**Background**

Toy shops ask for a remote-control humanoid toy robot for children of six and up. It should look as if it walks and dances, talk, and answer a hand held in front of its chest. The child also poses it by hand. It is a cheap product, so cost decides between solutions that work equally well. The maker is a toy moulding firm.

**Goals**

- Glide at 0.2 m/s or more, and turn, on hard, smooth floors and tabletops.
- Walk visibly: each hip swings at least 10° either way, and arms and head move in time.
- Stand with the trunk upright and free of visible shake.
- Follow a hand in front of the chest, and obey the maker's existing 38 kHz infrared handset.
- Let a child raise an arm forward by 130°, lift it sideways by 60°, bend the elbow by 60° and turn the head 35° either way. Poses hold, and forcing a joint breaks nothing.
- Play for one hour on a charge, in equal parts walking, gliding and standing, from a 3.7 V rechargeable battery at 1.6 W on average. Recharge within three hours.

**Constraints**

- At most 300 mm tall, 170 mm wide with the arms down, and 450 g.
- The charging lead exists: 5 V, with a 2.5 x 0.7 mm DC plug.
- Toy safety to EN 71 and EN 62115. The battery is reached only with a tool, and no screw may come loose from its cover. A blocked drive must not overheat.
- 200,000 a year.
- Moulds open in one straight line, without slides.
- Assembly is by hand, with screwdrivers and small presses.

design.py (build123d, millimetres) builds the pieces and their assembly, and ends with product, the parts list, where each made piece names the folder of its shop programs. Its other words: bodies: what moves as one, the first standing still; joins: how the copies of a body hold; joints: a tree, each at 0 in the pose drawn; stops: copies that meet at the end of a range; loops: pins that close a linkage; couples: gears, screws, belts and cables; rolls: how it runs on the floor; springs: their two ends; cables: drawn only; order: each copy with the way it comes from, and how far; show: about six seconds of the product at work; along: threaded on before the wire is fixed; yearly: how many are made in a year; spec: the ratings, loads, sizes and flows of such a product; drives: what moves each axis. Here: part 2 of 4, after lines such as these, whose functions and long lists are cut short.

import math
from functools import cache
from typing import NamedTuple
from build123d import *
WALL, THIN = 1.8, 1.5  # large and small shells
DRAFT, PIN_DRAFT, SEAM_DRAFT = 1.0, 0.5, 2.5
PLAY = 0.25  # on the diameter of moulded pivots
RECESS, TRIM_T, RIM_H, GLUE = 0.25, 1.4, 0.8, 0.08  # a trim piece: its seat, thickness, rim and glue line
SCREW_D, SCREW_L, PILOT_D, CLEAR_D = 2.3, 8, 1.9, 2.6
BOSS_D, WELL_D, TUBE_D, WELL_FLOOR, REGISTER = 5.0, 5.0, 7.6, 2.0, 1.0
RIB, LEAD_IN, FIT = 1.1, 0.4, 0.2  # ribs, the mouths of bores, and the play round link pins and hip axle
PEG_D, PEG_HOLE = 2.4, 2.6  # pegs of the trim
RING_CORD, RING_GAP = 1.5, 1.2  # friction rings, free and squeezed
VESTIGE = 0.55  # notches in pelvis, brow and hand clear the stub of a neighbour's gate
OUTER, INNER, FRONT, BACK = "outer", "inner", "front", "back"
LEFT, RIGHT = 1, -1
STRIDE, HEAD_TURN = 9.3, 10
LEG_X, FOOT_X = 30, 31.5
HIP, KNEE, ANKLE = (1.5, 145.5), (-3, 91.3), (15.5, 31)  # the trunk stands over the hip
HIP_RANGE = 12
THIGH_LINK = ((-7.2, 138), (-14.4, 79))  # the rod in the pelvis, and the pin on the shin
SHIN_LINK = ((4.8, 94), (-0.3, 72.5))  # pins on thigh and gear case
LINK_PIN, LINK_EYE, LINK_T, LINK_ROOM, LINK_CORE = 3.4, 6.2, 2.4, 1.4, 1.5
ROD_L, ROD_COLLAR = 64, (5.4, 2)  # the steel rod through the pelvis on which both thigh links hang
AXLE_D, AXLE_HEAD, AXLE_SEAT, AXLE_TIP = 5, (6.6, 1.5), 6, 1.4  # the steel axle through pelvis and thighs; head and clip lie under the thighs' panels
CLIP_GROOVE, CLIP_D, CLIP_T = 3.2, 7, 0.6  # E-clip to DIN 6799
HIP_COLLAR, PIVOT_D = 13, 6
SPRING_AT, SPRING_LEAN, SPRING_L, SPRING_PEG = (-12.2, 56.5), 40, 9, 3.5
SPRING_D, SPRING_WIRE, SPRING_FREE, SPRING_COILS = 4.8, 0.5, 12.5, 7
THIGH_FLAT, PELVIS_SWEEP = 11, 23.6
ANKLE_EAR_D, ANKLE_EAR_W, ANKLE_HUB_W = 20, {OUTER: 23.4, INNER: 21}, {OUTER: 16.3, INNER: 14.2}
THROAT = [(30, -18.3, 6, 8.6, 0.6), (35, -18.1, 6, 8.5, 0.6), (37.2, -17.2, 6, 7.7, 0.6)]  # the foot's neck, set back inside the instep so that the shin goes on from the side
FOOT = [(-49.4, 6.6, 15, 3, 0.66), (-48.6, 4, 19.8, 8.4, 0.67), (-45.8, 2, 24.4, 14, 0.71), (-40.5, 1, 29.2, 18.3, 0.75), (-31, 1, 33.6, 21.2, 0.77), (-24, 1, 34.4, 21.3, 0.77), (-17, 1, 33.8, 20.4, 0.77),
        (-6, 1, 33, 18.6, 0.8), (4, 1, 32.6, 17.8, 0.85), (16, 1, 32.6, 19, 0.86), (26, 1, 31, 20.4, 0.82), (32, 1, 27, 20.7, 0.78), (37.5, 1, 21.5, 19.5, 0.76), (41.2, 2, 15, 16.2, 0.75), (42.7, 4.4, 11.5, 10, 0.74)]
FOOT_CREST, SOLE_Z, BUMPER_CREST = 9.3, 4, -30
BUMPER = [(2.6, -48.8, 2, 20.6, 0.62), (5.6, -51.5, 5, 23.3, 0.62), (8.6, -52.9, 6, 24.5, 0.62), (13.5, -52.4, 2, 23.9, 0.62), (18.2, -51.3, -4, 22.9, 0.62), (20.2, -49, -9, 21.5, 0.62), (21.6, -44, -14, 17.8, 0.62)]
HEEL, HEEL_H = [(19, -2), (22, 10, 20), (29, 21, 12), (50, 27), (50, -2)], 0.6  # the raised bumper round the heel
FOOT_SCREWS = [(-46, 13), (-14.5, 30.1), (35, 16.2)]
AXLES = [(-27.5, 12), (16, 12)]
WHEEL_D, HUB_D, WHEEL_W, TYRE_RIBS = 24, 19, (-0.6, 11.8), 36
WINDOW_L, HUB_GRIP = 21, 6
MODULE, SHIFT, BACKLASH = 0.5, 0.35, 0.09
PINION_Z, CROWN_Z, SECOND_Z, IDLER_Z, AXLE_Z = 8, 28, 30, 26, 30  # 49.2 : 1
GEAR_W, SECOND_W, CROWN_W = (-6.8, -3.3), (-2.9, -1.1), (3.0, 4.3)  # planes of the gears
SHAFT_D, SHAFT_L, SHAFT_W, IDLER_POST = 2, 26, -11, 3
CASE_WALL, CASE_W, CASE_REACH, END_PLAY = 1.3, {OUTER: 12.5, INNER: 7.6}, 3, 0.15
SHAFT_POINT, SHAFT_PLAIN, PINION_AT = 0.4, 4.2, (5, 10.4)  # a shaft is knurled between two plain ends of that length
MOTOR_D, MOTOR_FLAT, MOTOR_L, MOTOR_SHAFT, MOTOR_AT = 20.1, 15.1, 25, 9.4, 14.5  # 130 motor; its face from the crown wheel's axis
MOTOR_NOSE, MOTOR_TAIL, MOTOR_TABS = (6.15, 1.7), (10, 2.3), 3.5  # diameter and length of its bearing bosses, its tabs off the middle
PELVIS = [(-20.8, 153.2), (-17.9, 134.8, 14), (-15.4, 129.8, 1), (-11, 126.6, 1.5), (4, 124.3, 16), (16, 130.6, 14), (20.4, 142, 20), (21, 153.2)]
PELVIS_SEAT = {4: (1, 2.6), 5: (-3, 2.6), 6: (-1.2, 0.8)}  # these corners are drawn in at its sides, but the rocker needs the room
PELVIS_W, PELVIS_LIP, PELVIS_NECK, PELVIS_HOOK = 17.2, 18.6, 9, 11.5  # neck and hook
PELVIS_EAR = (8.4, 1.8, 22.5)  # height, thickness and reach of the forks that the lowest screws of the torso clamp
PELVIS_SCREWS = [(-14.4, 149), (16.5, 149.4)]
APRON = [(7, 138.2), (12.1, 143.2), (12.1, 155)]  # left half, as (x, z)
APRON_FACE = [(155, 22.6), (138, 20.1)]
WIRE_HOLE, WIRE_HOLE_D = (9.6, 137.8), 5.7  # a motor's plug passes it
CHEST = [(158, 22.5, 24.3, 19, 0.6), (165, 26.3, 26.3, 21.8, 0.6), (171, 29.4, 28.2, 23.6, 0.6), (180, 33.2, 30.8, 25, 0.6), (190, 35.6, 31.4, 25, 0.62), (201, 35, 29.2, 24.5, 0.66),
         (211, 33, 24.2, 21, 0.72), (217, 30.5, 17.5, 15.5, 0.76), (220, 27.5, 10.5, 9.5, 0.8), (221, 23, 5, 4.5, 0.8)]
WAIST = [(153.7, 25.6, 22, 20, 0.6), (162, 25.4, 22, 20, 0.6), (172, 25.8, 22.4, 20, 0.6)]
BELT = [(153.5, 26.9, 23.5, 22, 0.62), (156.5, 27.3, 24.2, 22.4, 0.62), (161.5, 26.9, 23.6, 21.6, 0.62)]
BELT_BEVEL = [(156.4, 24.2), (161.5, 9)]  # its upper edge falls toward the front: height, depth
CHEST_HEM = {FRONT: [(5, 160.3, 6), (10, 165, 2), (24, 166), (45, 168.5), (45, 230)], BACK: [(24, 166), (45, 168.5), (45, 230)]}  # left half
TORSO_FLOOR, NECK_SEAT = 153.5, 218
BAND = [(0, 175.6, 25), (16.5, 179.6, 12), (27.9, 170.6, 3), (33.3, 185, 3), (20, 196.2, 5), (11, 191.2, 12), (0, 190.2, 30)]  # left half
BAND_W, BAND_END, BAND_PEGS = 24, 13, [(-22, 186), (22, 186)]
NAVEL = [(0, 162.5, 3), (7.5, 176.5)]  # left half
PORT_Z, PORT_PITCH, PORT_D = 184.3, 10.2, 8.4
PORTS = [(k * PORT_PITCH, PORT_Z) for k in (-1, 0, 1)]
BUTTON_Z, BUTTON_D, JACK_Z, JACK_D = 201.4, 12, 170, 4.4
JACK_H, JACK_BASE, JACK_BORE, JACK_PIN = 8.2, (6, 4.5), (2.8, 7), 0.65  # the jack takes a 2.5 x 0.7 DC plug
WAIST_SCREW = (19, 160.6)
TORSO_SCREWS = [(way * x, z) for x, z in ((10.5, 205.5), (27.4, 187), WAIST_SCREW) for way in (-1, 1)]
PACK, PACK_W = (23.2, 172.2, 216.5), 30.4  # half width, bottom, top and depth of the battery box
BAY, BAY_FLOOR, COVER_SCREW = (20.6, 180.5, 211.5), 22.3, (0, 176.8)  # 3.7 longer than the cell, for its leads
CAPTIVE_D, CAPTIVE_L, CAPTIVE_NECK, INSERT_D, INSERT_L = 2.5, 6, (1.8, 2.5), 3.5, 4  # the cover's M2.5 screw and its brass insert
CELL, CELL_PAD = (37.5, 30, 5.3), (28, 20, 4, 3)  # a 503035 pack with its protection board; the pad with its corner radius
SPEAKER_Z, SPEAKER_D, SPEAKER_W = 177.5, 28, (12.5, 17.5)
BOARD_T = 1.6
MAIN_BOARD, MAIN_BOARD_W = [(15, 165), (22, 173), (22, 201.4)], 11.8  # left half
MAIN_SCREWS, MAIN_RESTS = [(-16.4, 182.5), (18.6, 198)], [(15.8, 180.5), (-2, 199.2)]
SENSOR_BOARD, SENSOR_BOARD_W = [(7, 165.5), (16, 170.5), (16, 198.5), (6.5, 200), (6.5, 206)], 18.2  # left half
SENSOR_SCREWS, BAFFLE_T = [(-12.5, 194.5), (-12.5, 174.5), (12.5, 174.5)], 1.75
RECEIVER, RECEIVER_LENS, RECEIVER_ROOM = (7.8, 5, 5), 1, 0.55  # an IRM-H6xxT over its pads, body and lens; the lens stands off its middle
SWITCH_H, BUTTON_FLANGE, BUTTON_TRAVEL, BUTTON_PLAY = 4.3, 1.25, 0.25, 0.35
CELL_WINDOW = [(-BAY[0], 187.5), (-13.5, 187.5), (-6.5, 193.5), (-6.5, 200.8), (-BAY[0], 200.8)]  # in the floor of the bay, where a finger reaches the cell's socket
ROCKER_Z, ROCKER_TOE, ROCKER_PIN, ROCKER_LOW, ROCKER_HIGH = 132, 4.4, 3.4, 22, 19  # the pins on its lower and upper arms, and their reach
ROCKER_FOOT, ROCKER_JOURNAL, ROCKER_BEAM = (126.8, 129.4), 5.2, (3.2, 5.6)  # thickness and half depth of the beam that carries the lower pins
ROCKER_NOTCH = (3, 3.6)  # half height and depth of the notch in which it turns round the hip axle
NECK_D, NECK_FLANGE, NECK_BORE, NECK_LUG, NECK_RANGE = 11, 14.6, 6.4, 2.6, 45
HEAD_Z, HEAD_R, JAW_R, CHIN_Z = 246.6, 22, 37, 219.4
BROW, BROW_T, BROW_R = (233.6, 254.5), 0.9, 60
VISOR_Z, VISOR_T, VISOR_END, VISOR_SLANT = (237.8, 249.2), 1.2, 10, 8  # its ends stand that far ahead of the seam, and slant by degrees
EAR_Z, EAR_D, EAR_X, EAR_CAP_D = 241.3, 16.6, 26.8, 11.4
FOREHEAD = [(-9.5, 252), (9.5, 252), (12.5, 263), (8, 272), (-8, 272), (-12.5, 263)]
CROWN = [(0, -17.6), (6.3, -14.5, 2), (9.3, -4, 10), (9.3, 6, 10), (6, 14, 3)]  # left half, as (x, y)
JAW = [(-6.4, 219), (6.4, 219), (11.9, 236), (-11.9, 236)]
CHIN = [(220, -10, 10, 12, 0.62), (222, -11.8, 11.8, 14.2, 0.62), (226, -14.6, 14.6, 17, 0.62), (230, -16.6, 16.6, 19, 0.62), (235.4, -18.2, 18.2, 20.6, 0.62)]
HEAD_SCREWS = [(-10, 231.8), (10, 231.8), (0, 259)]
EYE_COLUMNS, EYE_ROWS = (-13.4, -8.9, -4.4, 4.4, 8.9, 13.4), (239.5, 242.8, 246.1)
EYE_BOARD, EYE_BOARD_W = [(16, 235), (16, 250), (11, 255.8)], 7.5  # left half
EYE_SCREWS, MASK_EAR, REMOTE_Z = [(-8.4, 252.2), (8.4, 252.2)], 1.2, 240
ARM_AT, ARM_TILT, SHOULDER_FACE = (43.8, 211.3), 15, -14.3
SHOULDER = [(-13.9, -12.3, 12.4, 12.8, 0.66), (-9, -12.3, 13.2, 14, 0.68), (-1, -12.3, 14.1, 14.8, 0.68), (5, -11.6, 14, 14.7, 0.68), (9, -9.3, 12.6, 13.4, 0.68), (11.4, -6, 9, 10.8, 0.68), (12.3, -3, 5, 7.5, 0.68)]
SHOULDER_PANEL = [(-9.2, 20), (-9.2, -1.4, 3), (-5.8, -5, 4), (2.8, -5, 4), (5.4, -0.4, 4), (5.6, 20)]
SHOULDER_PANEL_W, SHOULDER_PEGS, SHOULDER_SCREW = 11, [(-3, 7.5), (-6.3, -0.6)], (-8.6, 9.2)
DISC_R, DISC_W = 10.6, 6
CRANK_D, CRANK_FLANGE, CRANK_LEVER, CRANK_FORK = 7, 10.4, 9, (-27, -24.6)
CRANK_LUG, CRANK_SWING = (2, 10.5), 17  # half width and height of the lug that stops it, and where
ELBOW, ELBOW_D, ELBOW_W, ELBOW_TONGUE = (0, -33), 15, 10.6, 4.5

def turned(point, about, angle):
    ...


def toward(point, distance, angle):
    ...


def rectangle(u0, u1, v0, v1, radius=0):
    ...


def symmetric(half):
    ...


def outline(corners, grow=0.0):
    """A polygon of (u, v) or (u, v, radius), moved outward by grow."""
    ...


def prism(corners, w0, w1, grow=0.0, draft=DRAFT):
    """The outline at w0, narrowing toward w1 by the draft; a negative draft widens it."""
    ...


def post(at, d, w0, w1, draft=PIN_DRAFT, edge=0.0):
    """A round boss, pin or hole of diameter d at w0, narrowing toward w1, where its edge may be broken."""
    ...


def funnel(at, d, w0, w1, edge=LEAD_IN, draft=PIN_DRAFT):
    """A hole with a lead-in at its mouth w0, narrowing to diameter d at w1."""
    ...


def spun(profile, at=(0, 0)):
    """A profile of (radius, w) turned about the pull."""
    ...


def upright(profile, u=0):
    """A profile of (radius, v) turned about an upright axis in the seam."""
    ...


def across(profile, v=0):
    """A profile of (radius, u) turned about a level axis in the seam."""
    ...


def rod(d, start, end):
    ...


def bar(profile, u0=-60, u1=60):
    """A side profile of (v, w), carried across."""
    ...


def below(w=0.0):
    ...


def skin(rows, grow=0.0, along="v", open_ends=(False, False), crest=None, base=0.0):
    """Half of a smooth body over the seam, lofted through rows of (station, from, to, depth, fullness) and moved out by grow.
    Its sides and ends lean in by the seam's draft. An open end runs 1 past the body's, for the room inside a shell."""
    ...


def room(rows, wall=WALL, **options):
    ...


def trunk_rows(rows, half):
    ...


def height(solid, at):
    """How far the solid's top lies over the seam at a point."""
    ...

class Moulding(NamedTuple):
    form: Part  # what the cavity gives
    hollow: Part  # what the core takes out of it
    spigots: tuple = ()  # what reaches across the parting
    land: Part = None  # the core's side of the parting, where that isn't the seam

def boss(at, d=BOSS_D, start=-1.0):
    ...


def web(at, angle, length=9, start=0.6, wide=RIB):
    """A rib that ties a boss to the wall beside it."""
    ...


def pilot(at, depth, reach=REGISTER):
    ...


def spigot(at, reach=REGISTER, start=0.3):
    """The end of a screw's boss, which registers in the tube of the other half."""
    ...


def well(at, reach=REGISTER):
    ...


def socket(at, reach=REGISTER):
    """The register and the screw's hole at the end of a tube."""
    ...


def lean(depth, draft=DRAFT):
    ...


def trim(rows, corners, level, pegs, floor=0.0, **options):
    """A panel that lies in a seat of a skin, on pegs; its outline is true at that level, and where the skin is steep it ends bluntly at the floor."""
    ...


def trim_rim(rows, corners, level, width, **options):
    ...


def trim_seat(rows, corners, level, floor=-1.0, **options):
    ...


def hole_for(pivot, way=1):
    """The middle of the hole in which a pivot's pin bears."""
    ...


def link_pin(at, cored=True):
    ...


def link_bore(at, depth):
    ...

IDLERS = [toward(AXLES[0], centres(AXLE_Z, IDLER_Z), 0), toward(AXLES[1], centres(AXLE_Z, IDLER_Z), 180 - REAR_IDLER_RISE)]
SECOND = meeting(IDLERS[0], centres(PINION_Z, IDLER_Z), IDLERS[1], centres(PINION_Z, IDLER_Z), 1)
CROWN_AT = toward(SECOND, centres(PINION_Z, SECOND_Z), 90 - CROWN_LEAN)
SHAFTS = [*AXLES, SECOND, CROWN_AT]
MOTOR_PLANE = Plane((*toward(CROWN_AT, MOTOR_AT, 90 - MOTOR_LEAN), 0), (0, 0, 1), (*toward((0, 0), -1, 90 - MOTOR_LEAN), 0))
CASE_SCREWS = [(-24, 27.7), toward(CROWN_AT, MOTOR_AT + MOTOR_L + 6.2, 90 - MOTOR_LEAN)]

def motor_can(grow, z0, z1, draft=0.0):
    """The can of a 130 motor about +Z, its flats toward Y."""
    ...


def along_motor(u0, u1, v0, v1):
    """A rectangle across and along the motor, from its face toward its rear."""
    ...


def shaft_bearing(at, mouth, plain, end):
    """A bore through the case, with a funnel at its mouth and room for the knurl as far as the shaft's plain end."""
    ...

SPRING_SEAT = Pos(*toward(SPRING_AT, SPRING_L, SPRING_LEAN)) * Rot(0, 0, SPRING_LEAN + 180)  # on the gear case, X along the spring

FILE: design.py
@cache
def gear_case(half):
    w, floor, r = CASE_W[half], SOLE_Z + WALL + 0.5, WHEEL_D / 2 + 0.75
    (front, z), (rear, _) = AXLES
    box = [(front - r, floor - 3), (rear + r, floor - 3), (rear + r, z + r, r - 0.5), (front - r, z + r, r - 0.5)]
    upper, end = CASE_W[INNER], SHAFT_W + SHAFT_L if half == OUTER else -SHAFT_W
    # bosses hold each gear, or gear and wheel, in its place, so the depth to which a shaft is pressed sets no gap
    mouths = [WHEEL_W[1] + END_PLAY] * 2 + [CROWN_W[1] + 1.2, CROWN_W[1] + END_PLAY] if half == OUTER else [END_PLAY - GEAR_W[0]] * 3 + [END_PLAY - SECOND_W[0]]
    neck, nose, tail = along_motor(-4.5, 4.5, -MOTOR_AT, -1.2), MOTOR_NOSE[0] / 2 + 0.07, MOTOR_TAIL[0] / 2 + 0.1
    lug = [*[toward(SHIN_LINK[1], 4.6, a) + (2.5,) for a in (45, 125)], *[tuple((SPRING_SEAT * Pos(0, v)).position)[:2] for v in (-3.2, 3.2)], toward(SHIN_LINK[1], 14, 280)]
    peg = SPRING_D / 2 - SPRING_WIRE - 0.05
    with BuildPart() as form:
        add([prism(box, 0, w + CASE_WALL, CASE_WALL), post(CROWN_AT, 17 + 2 * CASE_WALL, 0, upper + CASE_WALL), prism(neck, 0, upper + CASE_WALL, CASE_WALL)])
        add((MOTOR_PLANE * motor_can(0.1 + CASE_WALL, -MOTOR_L - 3.9, 1.5, DRAFT)).cut(below()))
        add([prism(lug, 0, LINK_ROOM + 2.6), prism(along_motor(-1.6, 1.6, MOTOR_L + 2, MOTOR_L + 5), 0, 2.8), *[post(at, BOSS_D, 0, end) for at in SHAFTS]])
        add(SPRING_SEAT * across([(0, -1), (peg, -1), (peg, SPRING_PEG - 0.5), (peg - 0.5, SPRING_PEG), (0, SPRING_PEG + 0.05)]).cut(below()))
        add([post(at, BOSS_D + 0.4, 0, SCREW_L) if half == OUTER else post(at, TUBE_D, 0, CASE_REACH + WELL_FLOOR) for at in CASE_SCREWS])
        add(prism(rectangle(-60, 60, -10, floor), -1, 20, draft=-DRAFT), mode=Mode.SUBTRACT)
        if half == INNER:
            add([well(at, CASE_REACH) for at in CASE_SCREWS], mode=Mode.SUBTRACT)
    with BuildPart() as hollow:
        add([prism(box, -0.5, w), post(CROWN_AT, 17, -0.5, upper), prism(neck, -0.5, upper)])
        add(MOTOR_PLANE * motor_can(0.1, -MOTOR_L - 0.1, 0.1, PIN_DRAFT))
        add(MOTOR_PLANE * spun([(0, 2.1), (nose, 2), (nose, -1), (tail, -1), (tail, -MOTOR_L - MOTOR_TAIL[1] - 0.2), (0, -MOTOR_L - MOTOR_TAIL[1] - 0.35)]))
        add(prism(along_motor(6.4, 11, MOTOR_L - 4.5, MOTOR_L + 5), -0.5, MOTOR_TABS + 1.6))  # for the motor's tabs and leads
        add(prism(rectangle(SHIN_LINK[1][0] - 10, SHIN_LINK[1][0] + 4.4, SHIN_LINK[1][1] - 4.4, 85), -0.5, LINK_ROOM))
        add([boss(at, BOSS_D + 0.4 if half == OUTER else 4.4, mouth) for at, mouth in zip(SHAFTS, mouths)], mode=Mode.SUBTRACT)
        if half == INNER:
            add([boss(CASE_SCREWS[0], TUBE_D - 0.3), *[f for at in IDLERS for f in (boss(at, 4.4, mouths[0]), post(at, IDLER_POST + 0.04, w + 0.5, -GEAR_W[1], edge=0.3))]], mode=Mode.SUBTRACT)
            add([socket(at, CASE_REACH) for at in CASE_SCREWS])
        else:
            add([*[pilot(at, SCREW_L - CASE_REACH, CASE_REACH) for at in CASE_SCREWS], link_bore(SHIN_LINK[1], LINK_ROOM + 3)])
        add([shaft_bearing(at, mouth, end - SHAFT_PLAIN + 0.3, end) for at, mouth in zip(SHAFTS, mouths)])
    keepers = [*[post(toward(at, 4, -92), 2.8, w + 0.5, GEAR_W[1] + END_PLAY, edge=0.3) for at in IDLERS], post(toward(SECOND, 4.8, -100), 2.8, w + 0.5, SECOND_W[1] + END_PLAY, edge=0.3)]  # of the idlers and the second gear
    return Moulding(form.part, hollow.part, (*[spigot(at, CASE_REACH) for at in CASE_SCREWS], *keepers) if half == OUTER else (link_pin(SHIN_LINK[1], cored=False),))


# ================================================================ foot
def under_sole(z, draft):
    return bar([(-20, -2), (z - lean(2, draft), -2), (z + lean(30, draft), 30), (-20, 30)], -70, 60)


@cache
def foot(half):
    off = (FOOT_X - LEG_X) * (-1 if half == OUTER else 1)  # from the leg's seam to the foot's
    lengthwise, hub_w = dict(along="u", crest=FOOT_CREST), ANKLE_HUB_W[half] + off
    inside, throat = room(FOOT, **lengthwise), [(v, u0, u1, depth + off, full) for v, u0, u1, depth, full in THROAT]
    case_w, shaft_end = CASE_W[half] + CASE_WALL + off, (SHAFT_W + SHAFT_L if half == OUTER else -SHAFT_W) + 0.35 + off
    covers = [(AXLES[0], AXLE_Z), (AXLES[1], AXLE_Z), (IDLERS[0], IDLER_Z + 0.6)] if half == INNER else [(IDLERS[0], IDLER_Z + 0.6)]
    cover_w = -GEAR_W[0] + off + 0.6 if half == INNER else 0.2
    with BuildPart() as form:
        add([skin(FOOT, **lengthwise), skin(BUMPER, crest=BUMPER_CREST), skin(throat)])
        add(skin(FOOT, HEEL_H, **lengthwise).intersect(prism(HEEL, -1, 30, draft=3)))
        add([under_sole(SOLE_Z, SEAM_DRAFT), post(ANKLE, ANKLE_EAR_D + 1.2, hub_w, 30, -DRAFT)], mode=Mode.SUBTRACT)
        add([post(ANKLE, 13.8, 0, hub_w, 3), *[post(at, MODULE * z + 5.1, 0, cover_w + 1.4, 2, 0.6) for at, z in covers]])
        if half == INNER:
            add(post(FOOT_SCREWS[1], TUBE_D + 0.2, 0, 17.2))
            add([well(at) for at in FOOT_SCREWS], mode=Mode.SUBTRACT)
    with BuildPart() as hollow:
        add([inside, room(BUMPER, crest=BUMPER_CREST), room(throat, THIN, open_ends=(True, True))])
        add([under_sole(SOLE_Z + WALL, DRAFT), post(ANKLE, ANKLE_EAR_D + 1.2 + 2 * THIN, hub_w - THIN, 30, -DRAFT)], mode=Mode.SUBTRACT)
        add([post(ANKLE, 10.8, -0.5, hub_w - THIN, 3), post(hole_for(ANKLE), PIVOT_D + PLAY, 0, hub_w + 1, 0)])
        add([post(at, MODULE * z + 2.8, -0.5, cover_w, 2) for at, z in covers])
        add(prism([(-10.5, 40), (-10.5, 28.6), (12.6, 28.6), (14, 40)], -0.5, MOTOR_D / 2 + CASE_WALL + 0.5 + off))  # the motor's way up into the shin
        window_w = WHEEL_W[1] + 0.7 + off if half == OUTER else -WHEEL_W[0] + 0.8 + off
        add([prism([(u + way * (WINDOW_L / 2 + wide), v) for way, wide, v in ((-1, 0, -2), (1, 0, -2), (1, 0, SOLE_Z + 0.9), (1, 1.5, SOLE_Z + 3), (-1, 1.5, SOLE_Z + 3), (-1, 0, SOLE_Z + 0.9))], -0.5, window_w) for u, _ in AXLES])
        add([post(at, BOSS_D + 2.6, case_w + 0.15, 30, -2) for at in AXLES], mode=Mode.SUBTRACT)  # these carry the gear case
        add([*[post(at, BOSS_D + 0.2, 0, max(shaft_end + 0.3, height(inside, at) - 0.5)) for at in AXLES], post(CROWN_AT, BOSS_D + 0.7, 0, shaft_end + 0.15)])
        ties = [web(at, angle, start=0.1) for at, angle in zip(FOOT_SCREWS[::2], (170, 25))]
        if half == OUTER:
            add([*[boss(at) for at in FOOT_SCREWS], *ties], mode=Mode.SUBTRACT)
            add([pilot(at, height(inside, at) - 0.5) for at in FOOT_SCREWS])
        else:
            add([*[boss(at, TUBE_D) for at in FOOT_SCREWS], *ties], mode=Mode.SUBTRACT)
            add([socket(at) for at in FOOT_SCREWS])
    return Moulding(form.part, hollow.part, tuple(spigot(at) for at in FOOT_SCREWS) if half == OUTER else ())


# ================================================================ pelvis and rocker
def pelvis_body(w0, w1, grow=0.0):
    """Its side outline from w0 to w1, with the seat rounded off toward the side."""
    sections = []
    for w in (w0, (w0 + w1) / 2, w1):
        share = (w / PELVIS_W) ** 2
        corners = [(u + share * PELVIS_SEAT.get(k, (0, 0))[0], v + share * PELVIS_SEAT.get(k, (0, 0))[1], *radius) for k, (u, v, *radius) in enumerate(PELVIS)]
        sections.append(Pos(Z=w) * outline(corners, grow - lean(w)))
    return Solid.make_loft(sections)


@cache
def pelvis(side):
    neck_w, middle, axle, (ear_h, ear_t, ear_w) = PELVIS_W - 3, Pos(HIP[0], 0), hole_for(HIP), PELVIS_EAR
    ledges, hook_v = {-1: TORSO_FLOOR + 0.03, 1: TORSO_FLOOR + lean(PELVIS_NECK + 0.15, SEAM_DRAFT)}, TORSO_FLOOR + WALL + 0.1  # the torso's floor wedges between them, in front and behind
    (screw_w, screw_v), slot, grip, loose = WAIST_SCREW, BOSS_D / 2 + 0.05, (LINK_PIN - 0.05) / 2, (LINK_PIN + 0.25) / 2
    with BuildPart() as form:
        add(pelvis_body(0, PELVIS_W))
        add(prism([PELVIS[1][:2], *PELVIS[2:4], (-6, 126.8), (-6, 137)], 0, PELVIS_LIP, grow=0.4).intersect(bar([(120, -1), (132.4, -1), (131.4, 15), (130.8, PELVIS_LIP + 1), (120, PELVIS_LIP + 1)])))
        add(bar([(120, 7), (129.4, PELVIS_LIP + 0.5), (120, PELVIS_LIP + 0.5)]), mode=Mode.SUBTRACT)
        add(middle * prism(rectangle(-PELVIS_NECK, PELVIS_NECK, 150, screw_v + ear_h / 2 + 0.3), 0, neck_w))
        add([middle * prism(rectangle(way * (PELVIS_NECK - 1), way * PELVIS_HOOK, *band), 0, neck_w - 0.2, draft=PIN_DRAFT) for way, v in ledges.items() for band in ((152, v), (hook_v, hook_v + WALL))])
        add(middle * prism(rectangle(-ear_t, 0, screw_v - ear_h / 2, screw_v + ear_h / 2), neck_w - 1, ear_w, grow=0.05, draft=PIN_DRAFT).cut(
            bar([(screw_v - slot, screw_w - slot - 0.1, slot - 0.1), (screw_v + slot, screw_w - slot - 0.1, slot - 0.1), (screw_v + slot + 0.07, ear_w + 1), (screw_v - slot - 0.07, ear_w + 1)], -5, 5)))
        add(post(THIGH_LINK[0], LINK_PIN + 2.6, PELVIS_W - 1, PELVIS_W + 1.2, 2, 0.3))
        add(funnel(axle, AXLE_D + FIT - 0.02, PELVIS_W, PELVIS_W - LEAD_IN - 0.1), mode=Mode.SUBTRACT)
        if side == LEFT:
            add([well(at) for at in PELVIS_SCREWS], mode=Mode.SUBTRACT)
    with BuildPart() as hollow:
        add([pelvis_body(-0.5, PELVIS_W - WALL, -WALL), middle * prism(rectangle(WALL - PELVIS_NECK, PELVIS_NECK - WALL, 149, 170), -0.5, neck_w - WALL)])
        add(bar([(APRON[0][1] - 0.4, -0.5), *[(v - 0.25 + 0.15 * k, w + 0.25 - 0.2 * (k == 2)) for k, (w, v) in enumerate(APRON)], (APRON[-1][1] + 0.05, -0.5)], -25, -14))
        add(prism(rectangle(-25, -14, APRON[0][1] - VESTIGE, APRON[0][1]), -0.5, 1.8))
        add([post(HIP, AXLE_D + 3.6, 11.5, 20, -DRAFT), web(HIP, 90, 8, 12.6, WALL), post(THIGH_LINK[0], LINK_PIN + 2.6, ROD_COLLAR[1] / 2, 20, -0.7)], mode=Mode.SUBTRACT)
        add(middle * prism(rectangle(-ROCKER_JOURNAL / 2 - WALL, ROCKER_JOURNAL / 2 + WALL, 120, ROCKER_FOOT[1] - 0.1), -1, 20, draft=-PIN_DRAFT), mode=Mode.SUBTRACT)
        add(spun([(0, 0.9), (loose + 0.55, 0.9), (loose + 0.16, 1.35), (loose, PELVIS_W - 2.3), (grip, PELVIS_W - 1.7), (grip, 20), (0, 20)], THIGH_LINK[0]))  # the rod is pressed in up to its collar
        add([funnel(axle, AXLE_D + FIT, 11.5, PELVIS_W), post(WIRE_HOLE, WIRE_HOLE_D, 5, 25), upright(rod(ROCKER_JOURNAL + PLAY, ROCKER_FOOT[0] - 0.3, ROCKER_Z), HIP[0])])
        sweep, high = PELVIS_LIP * math.tan(math.radians(rocker_turn(HIP_RANGE))) + ROCKER_TOE / 2 + 0.1, ROCKER_TOE / 2 + 0.3
        add(middle * prism(rectangle(-sweep, sweep, ROCKER_Z - high, ROCKER_Z + high, 0.6), 8, 25, grow=0.1, draft=PIN_DRAFT))
        if side == RIGHT:
            add([f for at in PELVIS_SCREWS for f in (boss(at), web(at, 90, 4, 0.1))], mode=Mode.SUBTRACT)
            add([pilot(at, PELVIS_W - WALL - 0.3) for at in PELVIS_SCREWS])
        else:
            add([boss(at, TUBE_D) for at in PELVIS_SCREWS], mode=Mode.SUBTRACT)
            add([socket(at) for at in PELVIS_SCREWS])
    return Moulding(form.part, hollow.part, tuple(spigot(at) for at in PELVIS_SCREWS) if side == RIGHT else ())


ROD_PROFILE = [(0, -ROD_L / 2), (LINK_PIN / 2 - 0.6, -ROD_L / 2), (LINK_PIN / 2, 1 - ROD_L / 2), (LINK_PIN / 2, -ROD_COLLAR[1] / 2), (ROD_COLLAR[0] / 2 - 0.2, -ROD_COLLAR[1] / 2), (ROD_COLLAR[0] / 2, 0.2 - ROD_COLLAR[1] / 2)]
ROD_PROFILE += [(r, -z) for r, z in reversed(ROD_PROFILE)]
AXLE_GRIP = 2 * (LEG_X + AXLE_SEAT + 0.1)  # from under its head to the clip
AXLE_GROOVE = (-AXLE_GRIP - CLIP_T - 0.05, -AXLE_GRIP)
AXLE_PROFILE = [(0, AXLE_GROOVE[0] - AXLE_TIP), (AXLE_D / 2 - 0.6, AXLE_GROOVE[0] - AXLE_TIP), (AXLE_D / 2, AXLE_GROOVE[0] - AXLE_TIP + 0.6), (AXLE_D / 2, -0.2), (AXLE_D / 2 + 0.2, 0),
                (AXLE_HEAD[0] / 2, 0), (AXLE_HEAD[0] / 2, AXLE_HEAD[1] - 0.5), (AXLE_HEAD[0] / 2 - 0.5, AXLE_HEAD[1]), (0, AXLE_HEAD[1])]


def make_link_rod():
    """Alike at both ends."""
    with BuildPart() as part:
        add(spun(ROD_PROFILE))
    return part.part


def make_hip_axle():
    """It bears in both sides of the pelvis and both walls of each thigh."""
    with BuildPart() as part:
        add(spun(AXLE_PROFILE))
        add(spun(rectangle(CLIP_GROOVE / 2, AXLE_D, *AXLE_GROOVE)), mode=Mode.SUBTRACT)
    return part.part


def make_axle_clip():
    with BuildPart() as part:
        with BuildSketch():
            Circle(CLIP_D / 2)
            Circle(CLIP_GROOVE / 2, mode=Mode.SUBTRACT)
            Rectangle(0.85 * CLIP_GROOVE, CLIP_D, align=(Align.CENTER, Align.MAX), mode=Mode.SUBTRACT)
        extrude(amount=CLIP_T)
    return part.part


ROCKER_REACH = LEG_X - THIGH_FLAT + WALL / 2  # to the middle of the thigh's wall


def rocker_turn(hip):
    """The rocker's angle for the left hip's."""
    return math.degrees(math.atan((HIP[1] - ROCKER_Z) * math.tan(math.radians(hip)) / ROCKER_REACH))


FORK_AT = turned((ARM_AT[0] + sum(CRANK_FORK) / 2, ARM_AT[1] + CRANK_LEVER), ARM_AT, ARM_TILT)

NECK_RING = CHIN_Z + WALL  # top of the head's floor


def crank_turn(hip):
    """How far the left arm swings forward for the left hip's angle."""
    return math.degrees(math.atan(FORK_AT[0] * math.tan(math.radians(rocker_turn(hip))) / CRANK_LEVER))


@cache
def rocker():
    """Upright in the trunk: its lower arms lie in the thighs' slots, its upper arms in the cranks' forks, and its neck carries the head."""
    foot, neck, flange = ROCKER_FOOT[1], FORK_AT[1] - 3, NECK_RING + RING_GAP
    (thick, deep), (notch, floor), hip, journal = ROCKER_BEAM, ROCKER_NOTCH, HIP[1], ROCKER_JOURNAL / 2
    blade = [(journal + 0.6, foot), (14, ROCKER_Z - 1), (14, ROCKER_Z + 1.2), (5, hip - 7), (5, hip + 8), (3.6, hip + 14), (3.6, neck - 3), (6, neck), (12.5, neck + 1), (12.5, FORK_AT[1])]
    taper = Solid.extrude(Face(Plane.XZ * outline(symmetric([(4, deep), (PELVIS_W, 1.5), (PELVIS_W, -1.5), (4, -deep)]))), (0, 200, 0))
    with BuildPart() as form:
        for way in (1, -1):
            add(prism(symmetric(blade), 0, way * 1.1))
            add(prism(rectangle(-1.1, 1.1, foot + 0.1, neck + 0.5), 0, way * 5).intersect(bar([(foot, -4.2), (hip + 10, -4.2), (neck + 1, -3), (neck + 1, 3), (hip + 10, 4.2), (foot, 4.2)])))
            add(prism(rectangle(-PELVIS_W, PELVIS_W, ROCKER_Z - thick / 2, ROCKER_Z + thick / 2), 0, way * (deep + 1)).intersect(taper))
            add(prism(rectangle(-1, 1, flange + 0.1, flange + NECK_LUG - 0.1), 0, 9.6 if way > 0 else -1, draft=PIN_DRAFT))  # the neck's stop
            add(across([(0, way * 12), (1.2, way * 12), (ROCKER_TOE / 2, way * 14.5), (ROCKER_TOE / 2, way * (ROCKER_LOW - 0.6)), (ROCKER_TOE / 2 - 0.6, way * ROCKER_LOW), (0, way * ROCKER_LOW)], ROCKER_Z))
        bow = [(hip - 9, 0.5), (hip - notch - 1, floor + 2.8), (hip + notch + 1, floor + 2.8), (hip + 9, 0.5)]  # round the front of the hip axle
        add(prism(rectangle(-4.8, 4.8, hip - 7, hip + 8), 0, 12, draft=3).intersect(bar(bow)))
        add(prism(rectangle(-1, 1, hip - 8, hip + 12), 0, 12).intersect(bar([(hip - 8, 3), (hip - 2.5, floor + 5.2), (hip + 2.5, floor + 5.2), (hip + 5.5, floor + 2.9), (hip + 12, 3)])))
        add(upright([(0, ROCKER_FOOT[0] - 0.05), (journal - 0.3, ROCKER_FOOT[0]), (journal, ROCKER_FOOT[0] + 0.3), (journal, ROCKER_Z - 1), (0, ROCKER_Z - 1)]))
        add(across([(0, -ROCKER_HIGH), (1.3, -ROCKER_HIGH), (ROCKER_PIN / 2, 0.4 - ROCKER_HIGH), (ROCKER_PIN / 2, ROCKER_HIGH - 0.4), (1.3, ROCKER_HIGH), (0, ROCKER_HIGH)], FORK_AT[1]))
        r, wide = NECK_D / 2, NECK_FLANGE / 2
        add(upright([(0, neck - 0.3), (r, neck - 0.1), (r, NECK_SEAT + 0.2), (wide, NECK_SEAT + 0.22), (wide, CHIN_Z - 0.09), (r, CHIN_Z - 0.14), (r, flange), (wide, flange + 0.02), (wide, flange + NECK_LUG), (0, flange + NECK_LUG + 0.15)]))
    with BuildPart() as hollow:  # ways for the hip axle and the eye lead
        add(bar([(hip - notch - 0.5, -6), (hip - notch, floor, 1.2), (hip + notch, floor, 1.2), (hip + notch + 0.5, -6)], -8, 8))
        add(upright([(0, neck + 1.6), (NECK_BORE / 2, neck + 1.75), (NECK_BORE / 2, 230), (0, 230)]))
        add(prism(rectangle(-NECK_BORE / 2 - 0.05, NECK_BORE / 2 + 0.05, neck + 1.55, 230), 0, -10, draft=-DRAFT))
    return Moulding(form.part, hollow.part)


def spring_length(side):
    ankle = leg_angles(side * STRIDE)[1]
    seat, tilt = (Pos(*SPRING_AT) * Rot(0, 0, SPRING_LEAN)).inverse() * swing(ANKLE, ankle) * SPRING_SEAT, math.radians(ankle)
    return round(seat.position.X / math.cos(tilt) - SPRING_D / 2 * abs(math.tan(tilt)), 2)


def leg_spring(side):
    with BuildPart() as part:
        with BuildSketch():
            Circle(SPRING_D / 2)
            Circle(SPRING_D / 2 - SPRING_WIRE, mode=Mode.SUBTRACT)
        extrude(amount=spring_length(side))
    return part.part


def make_left_spring():
    return leg_spring(LEFT)


def make_right_spring():
    return leg_spring(RIGHT)


# ================================================================ torso
def at_shoulder(side):
    """From the frame of a shoulder to the torso's."""
    return Pos(side * ARM_AT[0], ARM_AT[1]) * Rot(0, 0, 90 + side * (ARM_TILT - 90))


def flank(side, inward):
    return at_shoulder(side) * prism(rectangle(SHOULDER_FACE - inward, 10, -30, 30), -1, 35, draft=-DRAFT)


@cache
def torso(half):
    chest, waist, belt = (trunk_rows(rows, half) for rows in (CHEST, WAIST, BELT))
    inside, hem, scoop = room(chest), symmetric(CHEST_HEM[half]), symmetric([(10.8, NECK_SEAT, 1), (17.2, 224)])
    (top, top_w), (bottom, bottom_w) = APRON_FACE
    pack, bay = rectangle(-PACK[0], *PACK, 4), rectangle(-BAY[0], *BAY, 1)
    (low, deep), (high, shallow) = BELT_BEVEL
    bevel = lambda under: [bar([(low - under - (high - low) / 4, deep + (deep - shallow) / 4), (high - under + (high - low) / 2, shallow - (deep - shallow) / 2), (170, 30)])] if half == FRONT else []
    with BuildPart() as form:
        add(skin(chest).intersect(prism(hem, -1, 35)))
        add([skin(waist), skin(belt).cut(*bevel(0)) if half == FRONT else skin(belt)])
        add([flank(LEFT, 0), flank(RIGHT, 0), prism(scoop, -1, 35, draft=-DRAFT)], mode=Mode.SUBTRACT)
        if half == FRONT:
            add(prism(symmetric(APRON), 0, 25, grow=lean(19, 3), draft=3).intersect(bar([(bottom - 1, 0), (bottom - 1, bottom_w - 0.15), (top + 1, top_w + 0.15), (top + 1, 0)])))
            add(Compound([prism(symmetric(NAVEL), 10, 40, draft=-DRAFT), post((0, BUTTON_Z), BUTTON_D + 2.6, 10, 40, -DRAFT)]).cut(skin(chest, -0.5, base=-1.5)), mode=Mode.SUBTRACT)
            add(trim_rim(chest, symmetric(BAND), BAND_W, 1.6))
            add(trim_seat(chest, symmetric(BAND), BAND_W, BAND_END), mode=Mode.SUBTRACT)
        else:
            add(prism(pack, 10, PACK_W, draft=2))
            add([prism(bay, BAY_FLOOR, 35, draft=-DRAFT), post(COVER_SCREW, INSERT_D + 0.01, PACK_W + 0.5, PACK_W - INSERT_L - 1.6), *[well(at) for at in TORSO_SCREWS]], mode=Mode.SUBTRACT)
    with BuildPart() as hollow:
        add(inside.intersect(prism(hem, -1, 35, grow=-WALL)))
        add([room(waist), room(belt).cut(*bevel(WALL)) if half == FRONT else room(belt)])
        if half == BACK:
            add(prism(pack, 9, PACK_W - WALL, grow=-WALL, draft=2))
        add([flank(LEFT, WALL), flank(RIGHT, WALL), prism(scoop, -1, 35, grow=WALL, draft=-DRAFT)], mode=Mode.SUBTRACT)
        add([at_shoulder(side) * across(rod(CRANK_FLANGE + PLAY, SHOULDER_FACE - 4, SHOULDER_FACE + 1)) for side in (LEFT, RIGHT)])
        add([upright(rod(NECK_D + PLAY, NECK_SEAT - 4, NECK_SEAT + 1)), prism(rectangle(2.8 - PELVIS_W, PELVIS_W - 2.8, 151, 156.5), -0.5, PELVIS_NECK + 0.15)])
        add(prism(rectangle(2.5 - PELVIS_W, PELVIS_W - 2.5, TORSO_FLOOR + WALL - 0.1, TORSO_FLOOR + 5), -0.5, PELVIS_HOOK + 0.3))
        stop_w = turned(CRANK_LUG, (0, 0), -CRANK_SWING)[0]
        add([at_shoulder(side) * prism(rectangle(SHOULDER_FACE - WALL - 2.2, SHOULDER_FACE, side * 7.6, side * 16), stop_w, 30, draft=-PIN_DRAFT) for side in (LEFT, RIGHT)], mode=Mode.SUBTRACT)  # the cranks' stops
        ties = [web(at, angle, start=0.1) for at, angle in zip(TORSO_SCREWS[2:], (200, -20, 180, 0))]
        if half == FRONT:
            add(bar([(bottom - 2, -0.5), (bottom - 2, bottom_w - WALL - 0.3), (TORSO_FLOOR - 0.1, top_w - WALL - 0.2), (TORSO_FLOOR + 0.2, -0.5)], -14, 14))
            button_seat = SENSOR_BOARD_W + SWITCH_H + BUTTON_FLANGE + BUTTON_PLAY
            add(post((0, BUTTON_Z), BUTTON_D + 2.9, 15, button_seat))
            add([*[boss(at) for at in TORSO_SCREWS], *ties, *[boss(at, start=SENSOR_BOARD_W + BAFFLE_T) for at in SENSOR_SCREWS]], mode=Mode.SUBTRACT)
            add([web(at, way * 90, 5.5 - way * 1.5, PELVIS_EAR[1]) for at in TORSO_SCREWS[4:] for way in (1, -1)], mode=Mode.SUBTRACT)  # these press the pelvis's forks on the back's tubes
            add(boss((0, BUTTON_Z), BUTTON_D + 3.4, button_seat), mode=Mode.SUBTRACT)
            add(prism(rectangle(-1, 1, BUTTON_Z - BUTTON_D / 2 - 1.9, BUTTON_Z - BUTTON_D / 2 - 0.65), SENSOR_BOARD_W + SWITCH_H - 0.4, 35, draft=-PIN_DRAFT), mode=Mode.SUBTRACT)  # keys the button
            add([*[pilot(at, height(form.part, at) - 2.6) for at in TORSO_SCREWS], *[post(at, PILOT_D, SENSOR_BOARD_W, SENSOR_BOARD_W + SCREW_L - BOARD_T + 0.6) for at in SENSOR_SCREWS]])
            add([post(at, d, 35, 10, -PIN_DRAFT) for at, d in [((0, BUTTON_Z), BUTTON_D + 0.15), ((0, JACK_Z), JACK_D + 0.15), *[(at, PORT_D) for at in PORTS], *[(at, PEG_HOLE) for at in BAND_PEGS]]])
        else:
            speaker = (0, SPEAKER_Z)
            add([prism(bay, BAY_FLOOR - THIN, 35, grow=THIN, draft=-DRAFT), boss(COVER_SCREW, 2 * INSERT_D, PACK_W - INSERT_L - 1.6 - THIN)], mode=Mode.SUBTRACT)
            ring = [(SPEAKER_D / 2 + r, w) for r, w in ((-0.9, 14), (1.4, 14), (1.6, 30), (-1.1, 30))]
            add(spun(ring, speaker), mode=Mode.SUBTRACT)
            add(post(speaker, SPEAKER_D + 0.4, 12, SPEAKER_W[1]))
            add([*[boss(at, TUBE_D) for at in TORSO_SCREWS], *ties, *[boss(at, start=MAIN_BOARD_W) for at in MAIN_SCREWS], *[boss(at, 3.4, MAIN_BOARD_W) for at in MAIN_RESTS]], mode=Mode.SUBTRACT)
            add([*[socket(at) for at in TORSO_SCREWS], *[post(at, PILOT_D, MAIN_BOARD_W - 0.5, MAIN_BOARD_W + SCREW_L - BOARD_T + 0.8) for at in MAIN_SCREWS]])
            add([prism(rectangle(x - 0.8, x + 0.8, 167.4, 171, 0.6), 15, 30, draft=PIN_DRAFT) for x in (-6.4, -3.2, 0, 3.2, 6.4)])  # speaker slots
            add(prism(rectangle(-5.3, 5.3, BAY[2] - 0.3, BAY[2] + 2.6), 15, PACK_W - 1.3))  # for the cover's tongue
            add(prism(CELL_WINDOW, 15, BAY_FLOOR + 2, grow=0.2, draft=3))
    return Moulding(form.part, hollow.part, tuple(spigot(at) for at in TORSO_SCREWS) if half == FRONT else ())


@cache
def chest_band():
    band = trim(trunk_rows(CHEST, FRONT), symmetric(BAND), BAND_W, BAND_PEGS, BAND_END)
    with BuildPart() as form:
        add(band.form)
        add([post(at, PORT_D - 2.4, height(skin(trunk_rows(CHEST, FRONT)), at) - 2, 35, -25) for at in PORTS], mode=Mode.SUBTRACT)
    return band._replace(form=form.part)


def make_power_button():
    base, chest = SENSOR_BOARD_W + SWITCH_H, skin(trunk_rows(CHEST, FRONT))
    low, high = (height(chest, (0, BUTTON_Z + v)) - base + 0.2 for v in (BUTTON_D / 2, -BUTTON_D / 2))
    face = lambda under: bar([(-8, -1), (-8, high + (high - low) / 6 - under), (8, low - (high - low) / 6 - under), (8, -1)])
    with BuildPart() as part:
        add(post((0, 0), BUTTON_D, 0, 9).intersect(face(0)))
        add(post((0, 0), BUTTON_D + 2.4, 0, BUTTON_FLANGE).cut(prism(rectangle(-5, 5, -9, -BUTTON_D / 2 - 0.4), -1, 2, draft=0)))
        add(spun([(1.3, -0.1), (BUTTON_D / 2 - 1.3, -0.1), (BUTTON_D / 2 - 1.45, 9), (1.45, 9)]).intersect(face(1.4)), mode=Mode.SUBTRACT)
    return part.part


@cache
def sensor_baffle():
    """Black tubes that stand on the board and keep the emitters' light off the receiver."""
    under_band = Pos(Z=-SENSOR_BOARD_W) * skin(trunk_rows(CHEST, FRONT), -RECESS - GLUE)
    plate = [(-15.4, 171.4, 2), (-9.6, 171.4, 2), (-8.6, 177.4), (8.6, 177.4), (9.6, 171.4, 2), (15.4, 171.4, 2), (15.4, 189.6, 2), (-8, 189.6), (-9.6, 197.6, 2), (-15.4, 197.6, 2)]
    (long, wide, high), v = RECEIVER, PORT_Z - RECEIVER_LENS
    pocket = rectangle(-long / 2, long / 2, v - wide / 2, v + wide / 2)
    hood = rectangle(-PORT_PITCH + 3, PORT_PITCH - 3, v - wide / 2 - 1.9, PORT_Z + 3)
    with BuildPart() as form:
        add(prism(plate, 0.75, BAFFLE_T))
        add([*[post(at, BOSS_D, 1, 0) for at in SENSOR_SCREWS], *[post(at, PORT_D + 0.2, 1, 0) for at in PORTS], prism(hood, 1, 0), prism(hood, 1, high + 2)])
        add([post(at, PORT_D - 0.1, 1, 15).intersect(under_band).solid() for at in PORTS])
    with BuildPart() as hollow:
        add([*[funnel(at, 6.1, 0, 15, 0.25) for at in PORTS], *[post(at, CLEAR_D, -1, 5, 0) for at in SENSOR_SCREWS]])
        add([prism(pocket, -0.1, high + RECEIVER_ROOM, RECEIVER_ROOM + 0.05), prism(pocket, -0.1, 0.4, RECEIVER_ROOM + 0.45, 45)])
    return Moulding(form.part, hollow.part, land=below(0.75))


@cache
def battery_cover():
    """A plate with a tongue at the top and a captive screw below, whose thread cuts its way once through a hole that only its neck fits."""
    top = BAY[2] - 0.15
    with BuildPart() as form:
        add(prism([(-BAY[0] - 1.6, top), (-BAY[0] - 1.6, PACK[1] + 0.9, 3), (BAY[0] + 1.6, PACK[1] + 0.9, 3), (BAY[0] + 1.6, top)], 0, THIN, draft=3))
        add([bar([(top - 1.4, 0), (top - 1.4, -2.45), (top + 1.9, -2.45), (top + 1.9, -1.35), (top, -1.35), (top, 0)], -5, 5)])
    return Moulding(form.part, post(COVER_SCREW, CAPTIVE_NECK[0] + 0.3, -1, 3, 0), land=bar([(100, -40), (100, 0), (top - 0.1, 0), (top - 0.03, -1.35), (300, -1.35), (300, -40)]))


def make_cell_pad():
    with BuildPart() as part:
        with BuildSketch():
            RectangleRounded(CELL_PAD[0], CELL_PAD[1], CELL_PAD[3])
        extrude(amount=CELL_PAD[2])
    return part.part


def make_cell():
    with BuildPart() as part:
        Box(*CELL, align=(Align.CENTER, Align.CENTER, Align.MIN))
        fillet(part.edges().filter_by(Axis.X), 1.5)
    return part.part


def make_speaker():
    deep = SPEAKER_W[1] - SPEAKER_W[0]
    with BuildPart() as part:
        add(spun([(0, 0), (7.5, 0), (7.5, 2.2), (SPEAKER_D / 2, 3.2), (SPEAKER_D / 2, deep), (SPEAKER_D / 2 - 1.5, deep), (4, deep - 1.5), (0, deep - 1)]))
    return part.part


def make_jack_body():
    (side, high), (bore, deep) = JACK_BASE, JACK_BORE
    with BuildPart() as part:
        Box(side, side, high, align=(Align.CENTER, Align.CENTER, Align.MIN))
        add(post((0, 0), JACK_D, high, JACK_H, 0, 0.3))
        add(funnel((0, 0), bore, JACK_H, JACK_H - deep, 0.2, 0), mode=Mode.SUBTRACT)
    return part.part


def make_jack_pin():
    with BuildPart() as part:
        add(post((0, 0), JACK_PIN, JACK_H - JACK_BORE[1], JACK_H - 0.5, 0, 0.15))
    return part.part


def make_switch_body():
    with BuildPart() as part:
        Box(6, 6, 3.5, align=(Align.CENTER, Align.CENTER, Align.MIN))
        add(post((0, 0), 3.6, 2.5 - BUTTON_TRAVEL, 4, 0), mode=Mode.SUBTRACT)
    return part.part


def make_switch_plunger():
    with BuildPart() as part:
        add(post((0, 0), 3.5, 2.5, SWITCH_H, 0, 0.2))
    return part.part


def board(corners, holes, thickness=BOARD_T):
    with BuildPart() as part:
        extrude(Face(outline(corners)), thickness, dir=(0, 0, 1))
        if holes:
            add([post(at, CLEAR_D + 0.1, -1, 3, 0) for at in holes], mode=Mode.SUBTRACT)
    return part.part


def make_main_board():
    return board(symmetric(MAIN_BOARD), MAIN_SCREWS)


def make_sensor_board():
    return board(symmetric(SENSOR_BOARD), SENSOR_SCREWS)


def make_eye_board():
    return board(symmetric(EYE_BOARD), EYE_SCREWS)


# ================================================================ head
def egg(grow=0.0, bottom=CHIN_Z, cheek_r=JAW_R):
    """The helmet: a ball above its widest line, drawn in toward the chin."""
    r, jaw, centre = HEAD_R + grow, cheek_r + grow, (HEAD_R - cheek_r, HEAD_Z)
    down = math.degrees(math.asin((HEAD_Z - bottom) / jaw))
    with BuildPart() as part:
        with BuildSketch():
            with BuildLine():
                ThreePointArc((0, HEAD_Z + r), toward((0, HEAD_Z), r, 45), (r, HEAD_Z))
                cheek = ThreePointArc((r, HEAD_Z), toward(centre, jaw, -down / 2), toward(centre, jaw, -down))
                Polyline(cheek @ 1, (0, bottom - 0.25), (0, HEAD_Z + r))
            make_face()
        revolve(axis=Axis.Y, revolution_arc=-180)
    return part.part


def brow(grow=0.0):
    """The band that carries the visor from ear to ear."""
    return egg(BROW_T + grow, cheek_r=BROW_R)


def behind_visor(shift=0.0):
    return Pos(0, VISOR_Z[1], VISOR_END + shift) * Rot(-VISOR_SLANT, 0, 0) * below()


@cache
def head(half):
    r, cap, neck = EAR_D / 2, EAR_CAP_D / 2 + 0.1, NECK_RING + RING_GAP
    ear = [(0, EAR_X), (cap + 0.4, EAR_X - 0.15), (r, EAR_X - 1.2, 1.4), (r + 0.3, 15), (0, 15)]
    inside = egg(-WALL, NECK_RING + 0.1)
    with BuildPart() as form:
        add(egg())
        add(egg(0.5).intersect(prism(FOREHEAD, -1, 30)))
        add(brow().intersect(prism(rectangle(-30, 30, *BROW), -1, 30)))
        add([across([(p[0], side * p[1], *p[2:]) for p in ear], EAR_Z).cut(below()) for side in (1, -1)])
        if half == FRONT:
            add(skin(CHIN).intersect(prism(JAW, 3, 30)))
            add(prism(rectangle(-25, 25, *VISOR_Z), VISOR_END - 1, 30, grow=0.1, draft=-PIN_DRAFT).cut(brow(-VISOR_T - 0.3 - GLUE), behind_visor(-0.1)), mode=Mode.SUBTRACT)
            add(prism(rectangle(-25, 25, *VISOR_Z), VISOR_END, 30, grow=-1.05, draft=-2).cut(behind_visor(1.6)).intersect(brow(-VISOR_T)), mode=Mode.SUBTRACT)
            add(prism([(-6.4, 229.6), (0, 226.4, 11), (6.4, 229.6)], -1, 30, draft=-DRAFT).cut(skin(CHIN, -0.75, base=-1.5)), mode=Mode.SUBTRACT)  # mouth
        else:
            add([well(at) for at in HEAD_SCREWS], mode=Mode.SUBTRACT)
    with BuildPart() as hollow:
        add(inside)
        for side in (1, -1):
            add(across([(x, side * u) for x, u in ((0, 14), (r - 1.4, 14), (r - 1.6, EAR_X - 2.6), (2.1, EAR_X - 2.5), (2.1, EAR_X - 0.95), (cap, EAR_X - 0.9), (cap, EAR_X + 1), (0, EAR_X + 1))], EAR_Z))
        add([upright(rod(NECK_D + PLAY, CHIN_Z - 1, neck)), upright(rod(PEG_HOLE + 0.6, HEAD_Z + HEAD_R - 3, HEAD_Z + HEAD_R + 2))])
        ties = [web(at, angle) for at, angle in zip(HEAD_SCREWS[:2], (180, 0))]
        if half == FRONT:
            add([*[boss(at) for at in HEAD_SCREWS], *ties, *[boss(at, start=EYE_BOARD_W + MASK_EAR) for at in EYE_SCREWS]], mode=Mode.SUBTRACT)
            add([prism(rectangle(side * 7.45, side * 16, NECK_RING - 1, neck + NECK_LUG), 2.5, 20, draft=-PIN_DRAFT) for side in (1, -1)], mode=Mode.SUBTRACT)  # the neck's stops
            add(prism(rectangle(-1.3, 1.3, VISOR_Z[1] - 1.5, VISOR_Z[1] + VESTIGE), 18, 26, draft=PIN_DRAFT))
            add([*[pilot(at, height(inside, at) - 0.5) for at in HEAD_SCREWS], *[post(at, PILOT_D, EYE_BOARD_W, height(inside, at) - 0.5) for at in EYE_SCREWS]])
        else:
            add([*[boss(at, TUBE_D) for at in HEAD_SCREWS], *ties], mode=Mode.SUBTRACT)
            add([socket(at) for at in HEAD_SCREWS])
    return Moulding(form.part, hollow.part, tuple(spigot(at) for at in HEAD_SCREWS) if half == FRONT else ())


@cache
def visor():
    under = brow(-VISOR_T - 0.3)
    with BuildPart() as form:
        add(brow(-0.3))
        add(prism(rectangle(-25, 25, *VISOR_Z), VISOR_END - 1, 30, draft=PIN_DRAFT), mode=Mode.INTERSECT)
        add(behind_visor(), mode=Mode.SUBTRACT)
    return Moulding(form.part, under, land=behind_visor().fuse(under))


@cache
def crown_insert():
    ball = lambda grow: Solid.make_sphere(HEAD_R + 0.5 + grow, Plane((0, 0, 0), (0, 0, -1), (1, 0, 0)))
    with BuildPart() as form:
        add(prism(symmetric(CROWN), 5, 30, grow=0.3).intersect(ball(1.1)))
    with BuildPart() as hollow:
        add(ball(GLUE))
        add(post((0, 0), PEG_D + 0.65, HEAD_R + 2, HEAD_R - 3, edge=0.3), mode=Mode.SUBTRACT)
    return Moulding(form.part, hollow.part, land=below().fuse(ball(GLUE)))


def make_ear_cap():
    r = EAR_CAP_D / 2
    with BuildPart() as part:
        add(spun([(0, -2.6), (1.7, -2.6), (2, -2.3), (2, 0), (r, 0), (r - 0.05, 1), (r / 2, 1.7, 12), (0, 1.8)]))
        add(post((0, 0), 1.8, -3, 0.2), mode=Mode.SUBTRACT)
    return part.part


@cache
def eye_mask():
    """A black plate with a hole over each lamp and a notch for the handset's receiver."""
    box, deep = rectangle(-15.8, 15.8, EYE_ROWS[0] - 2.6, EYE_ROWS[-1] + 2.6, 1.5), 2.4
    with BuildPart() as form:
        add([prism(box, 0, deep, draft=3), *[prism(rectangle(u - 2.8, u + 2.8, EYE_ROWS[-1] + 2, v + 2.8, 0.8), 0, MASK_EAR) for u, v in EYE_SCREWS]])
    with BuildPart() as hollow:
        add([prism(box, -0.1, deep - 1.1, grow=-1, draft=3), *[post(at, CLEAR_D, -1, 3, 0) for at in EYE_SCREWS]])
        add(prism(rectangle(-RECEIVER[1] / 2 - 0.4, RECEIVER[1] / 2 + 0.4, REMOTE_Z - 6, REMOTE_Z + 2.5), -0.1, deep + 1))
        with Locations([(u, v) for u in EYE_COLUMNS for v in EYE_ROWS]):
            Cylinder(0.6, 2 * deep + 1)
    return Moulding(form.part, hollow.part)


# ================================================================ shoulder
CRANK_RING = SHOULDER[0][0] + THIN + 0.25  # inside of the shoulder's wall
LIFT_REACH, ELBOW_REACH = DISC_W + RING_GAP + REGISTER, ELBOW_TONGUE + RING_GAP + REGISTER


def make_left_crank():
    """The arm's peg: it turns in the torso's side, its fork lies on the rocker, and the shoulder slips on its outer flange. X runs outward, Z up."""
    (end, fork), face, flange, r = CRANK_FORK, SHOULDER[0][0] - 0.02, CRANK_RING + RING_GAP, CRANK_FLANGE / 2
    wall = SHOULDER_FACE - WALL - 0.3
    lug = [(0, 0), (-7.5, 0), toward((0, 0), 7.5 / math.cos(math.radians(19.25)), 199.25) + (7.4,), toward((0, 0), 7.5 / math.cos(math.radians(19.25)), 237.75) + (7.4,), toward((0, 0), 7.5, 257)]
    with BuildPart() as part:
        add(across([(0, end - 0.1), (CRANK_D / 2, end), (CRANK_D / 2, wall - THIN), (r + 1.2, wall - THIN + 0.05), (r + 1.2, wall - 0.02), (r, wall), (r, face - 0.02), (CRANK_D / 2, face),
                    (CRANK_D / 2, flange), (r, flange + 0.02), (r, flange + THIN), (0, flange + THIN + 0.1)]))
        add(prism(rectangle(end + 0.05, fork + 0.1, -4, 4), 0, CRANK_LEVER + 2.4, draft=PIN_DRAFT))
        add(prism(rectangle(wall - 3, wall - 0.05, -CRANK_LUG[0], CRANK_LUG[0]), 0, CRANK_LUG[1], grow=0.04, draft=PIN_DRAFT))
        add(bar(lug, flange, flange + THIN).intersect(prism(rectangle(flange + 0.05, flange + THIN - 0.05, -9, 9), 0, -9, draft=PIN_DRAFT)))
        add(prism(rectangle(end - 1, fork + 1, -ROCKER_PIN / 2 - 0.2, ROCKER_PIN / 2 + 0.2), CRANK_LEVER - 3, 15, draft=-PIN_DRAFT), mode=Mode.SUBTRACT)
        add(prism(rectangle(end + 1.6, flange - 0.2, -1.7, 1.7, 0.8), -8, 1.6), mode=Mode.SUBTRACT)
    return part.part


def make_right_crank():
    with BuildPart() as part:
        add(make_left_crank())
        mirror(about=Plane.XZ, mode=Mode.REPLACE)
    return part.part


@cache
def shoulder(half):
    pivot, inside = (0, 0), room(SHOULDER, THIN + 0.2, along="u")
    with BuildPart() as form:
        add(skin(SHOULDER, along="u"))
        if half == FRONT:
            add(trim_rim(SHOULDER, SHOULDER_PANEL, SHOULDER_PANEL_W, 3.7, along="u"))
            add(trim_seat(SHOULDER, SHOULDER_PANEL, SHOULDER_PANEL_W, along="u"), mode=Mode.SUBTRACT)
            add(post(pivot, TUBE_D - 3.2, DISC_W + 1.6, 20, -DRAFT), mode=Mode.SUBTRACT)  # cores the pivot out under the panel
        else:
            add([well(pivot, LIFT_REACH), well(SHOULDER_SCREW)], mode=Mode.SUBTRACT)
    with BuildPart() as hollow:
        add(inside)
        add(prism([(-5.7, -20), (-5.7, -5), (8.4, 9.4), (18, 11), (18, -20)], -0.5, DISC_W + 0.3))
        add(across(rod(CRANK_D + PLAY, SHOULDER[0][0] - 1, CRANK_RING + 2)))
        add(prism(rectangle(CRANK_RING - 1, CRANK_RING + RING_GAP + THIN, 5.5, 12), -1, 20, draft=-PIN_DRAFT), mode=Mode.SUBTRACT)  # stops the crank's lug
        if half == FRONT:
            add([boss(pivot, TUBE_D, DISC_W + 0.02), boss(SHOULDER_SCREW)], mode=Mode.SUBTRACT)
            add([pilot(SHOULDER_SCREW, height(inside, SHOULDER_SCREW) - 0.3), *[post(at, PEG_HOLE + 0.1, 8, 20) for at in SHOULDER_PEGS]])
        else:
            add([boss(pivot, TUBE_D + 0.6, LIFT_REACH - REGISTER), boss(SHOULDER_SCREW, TUBE_D)], mode=Mode.SUBTRACT)
            add([socket(pivot, LIFT_REACH), socket(SHOULDER_SCREW)])
    return Moulding(form.part, hollow.part, (spigot(pivot, LIFT_REACH, DISC_W + 0.5), spigot(SHOULDER_SCREW)) if half == FRONT else ())


@cache
def shoulder_panel():
    return trim(SHOULDER, SHOULDER_PANEL, SHOULDER_PANEL_W, SHOULDER_PEGS, along="u")


# ================================================================ upper arm and forearm
def elbow_vee(front, up):
    """All that lies above (1) or below (-1) two faces through the elbow; the rear one stops the arm when straight."""
    a, b = toward(ELBOW, 25, 180 - front), toward(ELBOW, 25, 8)
    return [a, ELBOW, b, (b[0], ELBOW[1] + 30 * up), (a[0], ELBOW[1] + 30 * up)]


def lift_disc(half, inward):
    """The part of the upper arm that turns in the shoulder's slot."""
    r, neck, top = DISC_R - inward, 5.6 - inward, 7.5 - inward
    profile = [(-17, -1), (-17, neck), (-8.5, neck + 0.6), (-4.2, r, 7), (4.2, r, 6), (top, 7.5 - inward / 3), (top + 0.15, -1)] if half == OUTER else [(-17, -1), (-17, neck), (top, neck, neck - 1), (top + 0.15, -1)]
    return bar(profile).intersect(prism(rectangle(inward - DISC_W, DISC_W - inward, -20, 20), -0.5 * bool(inward), 15, draft=PIN_DRAFT)).solid()
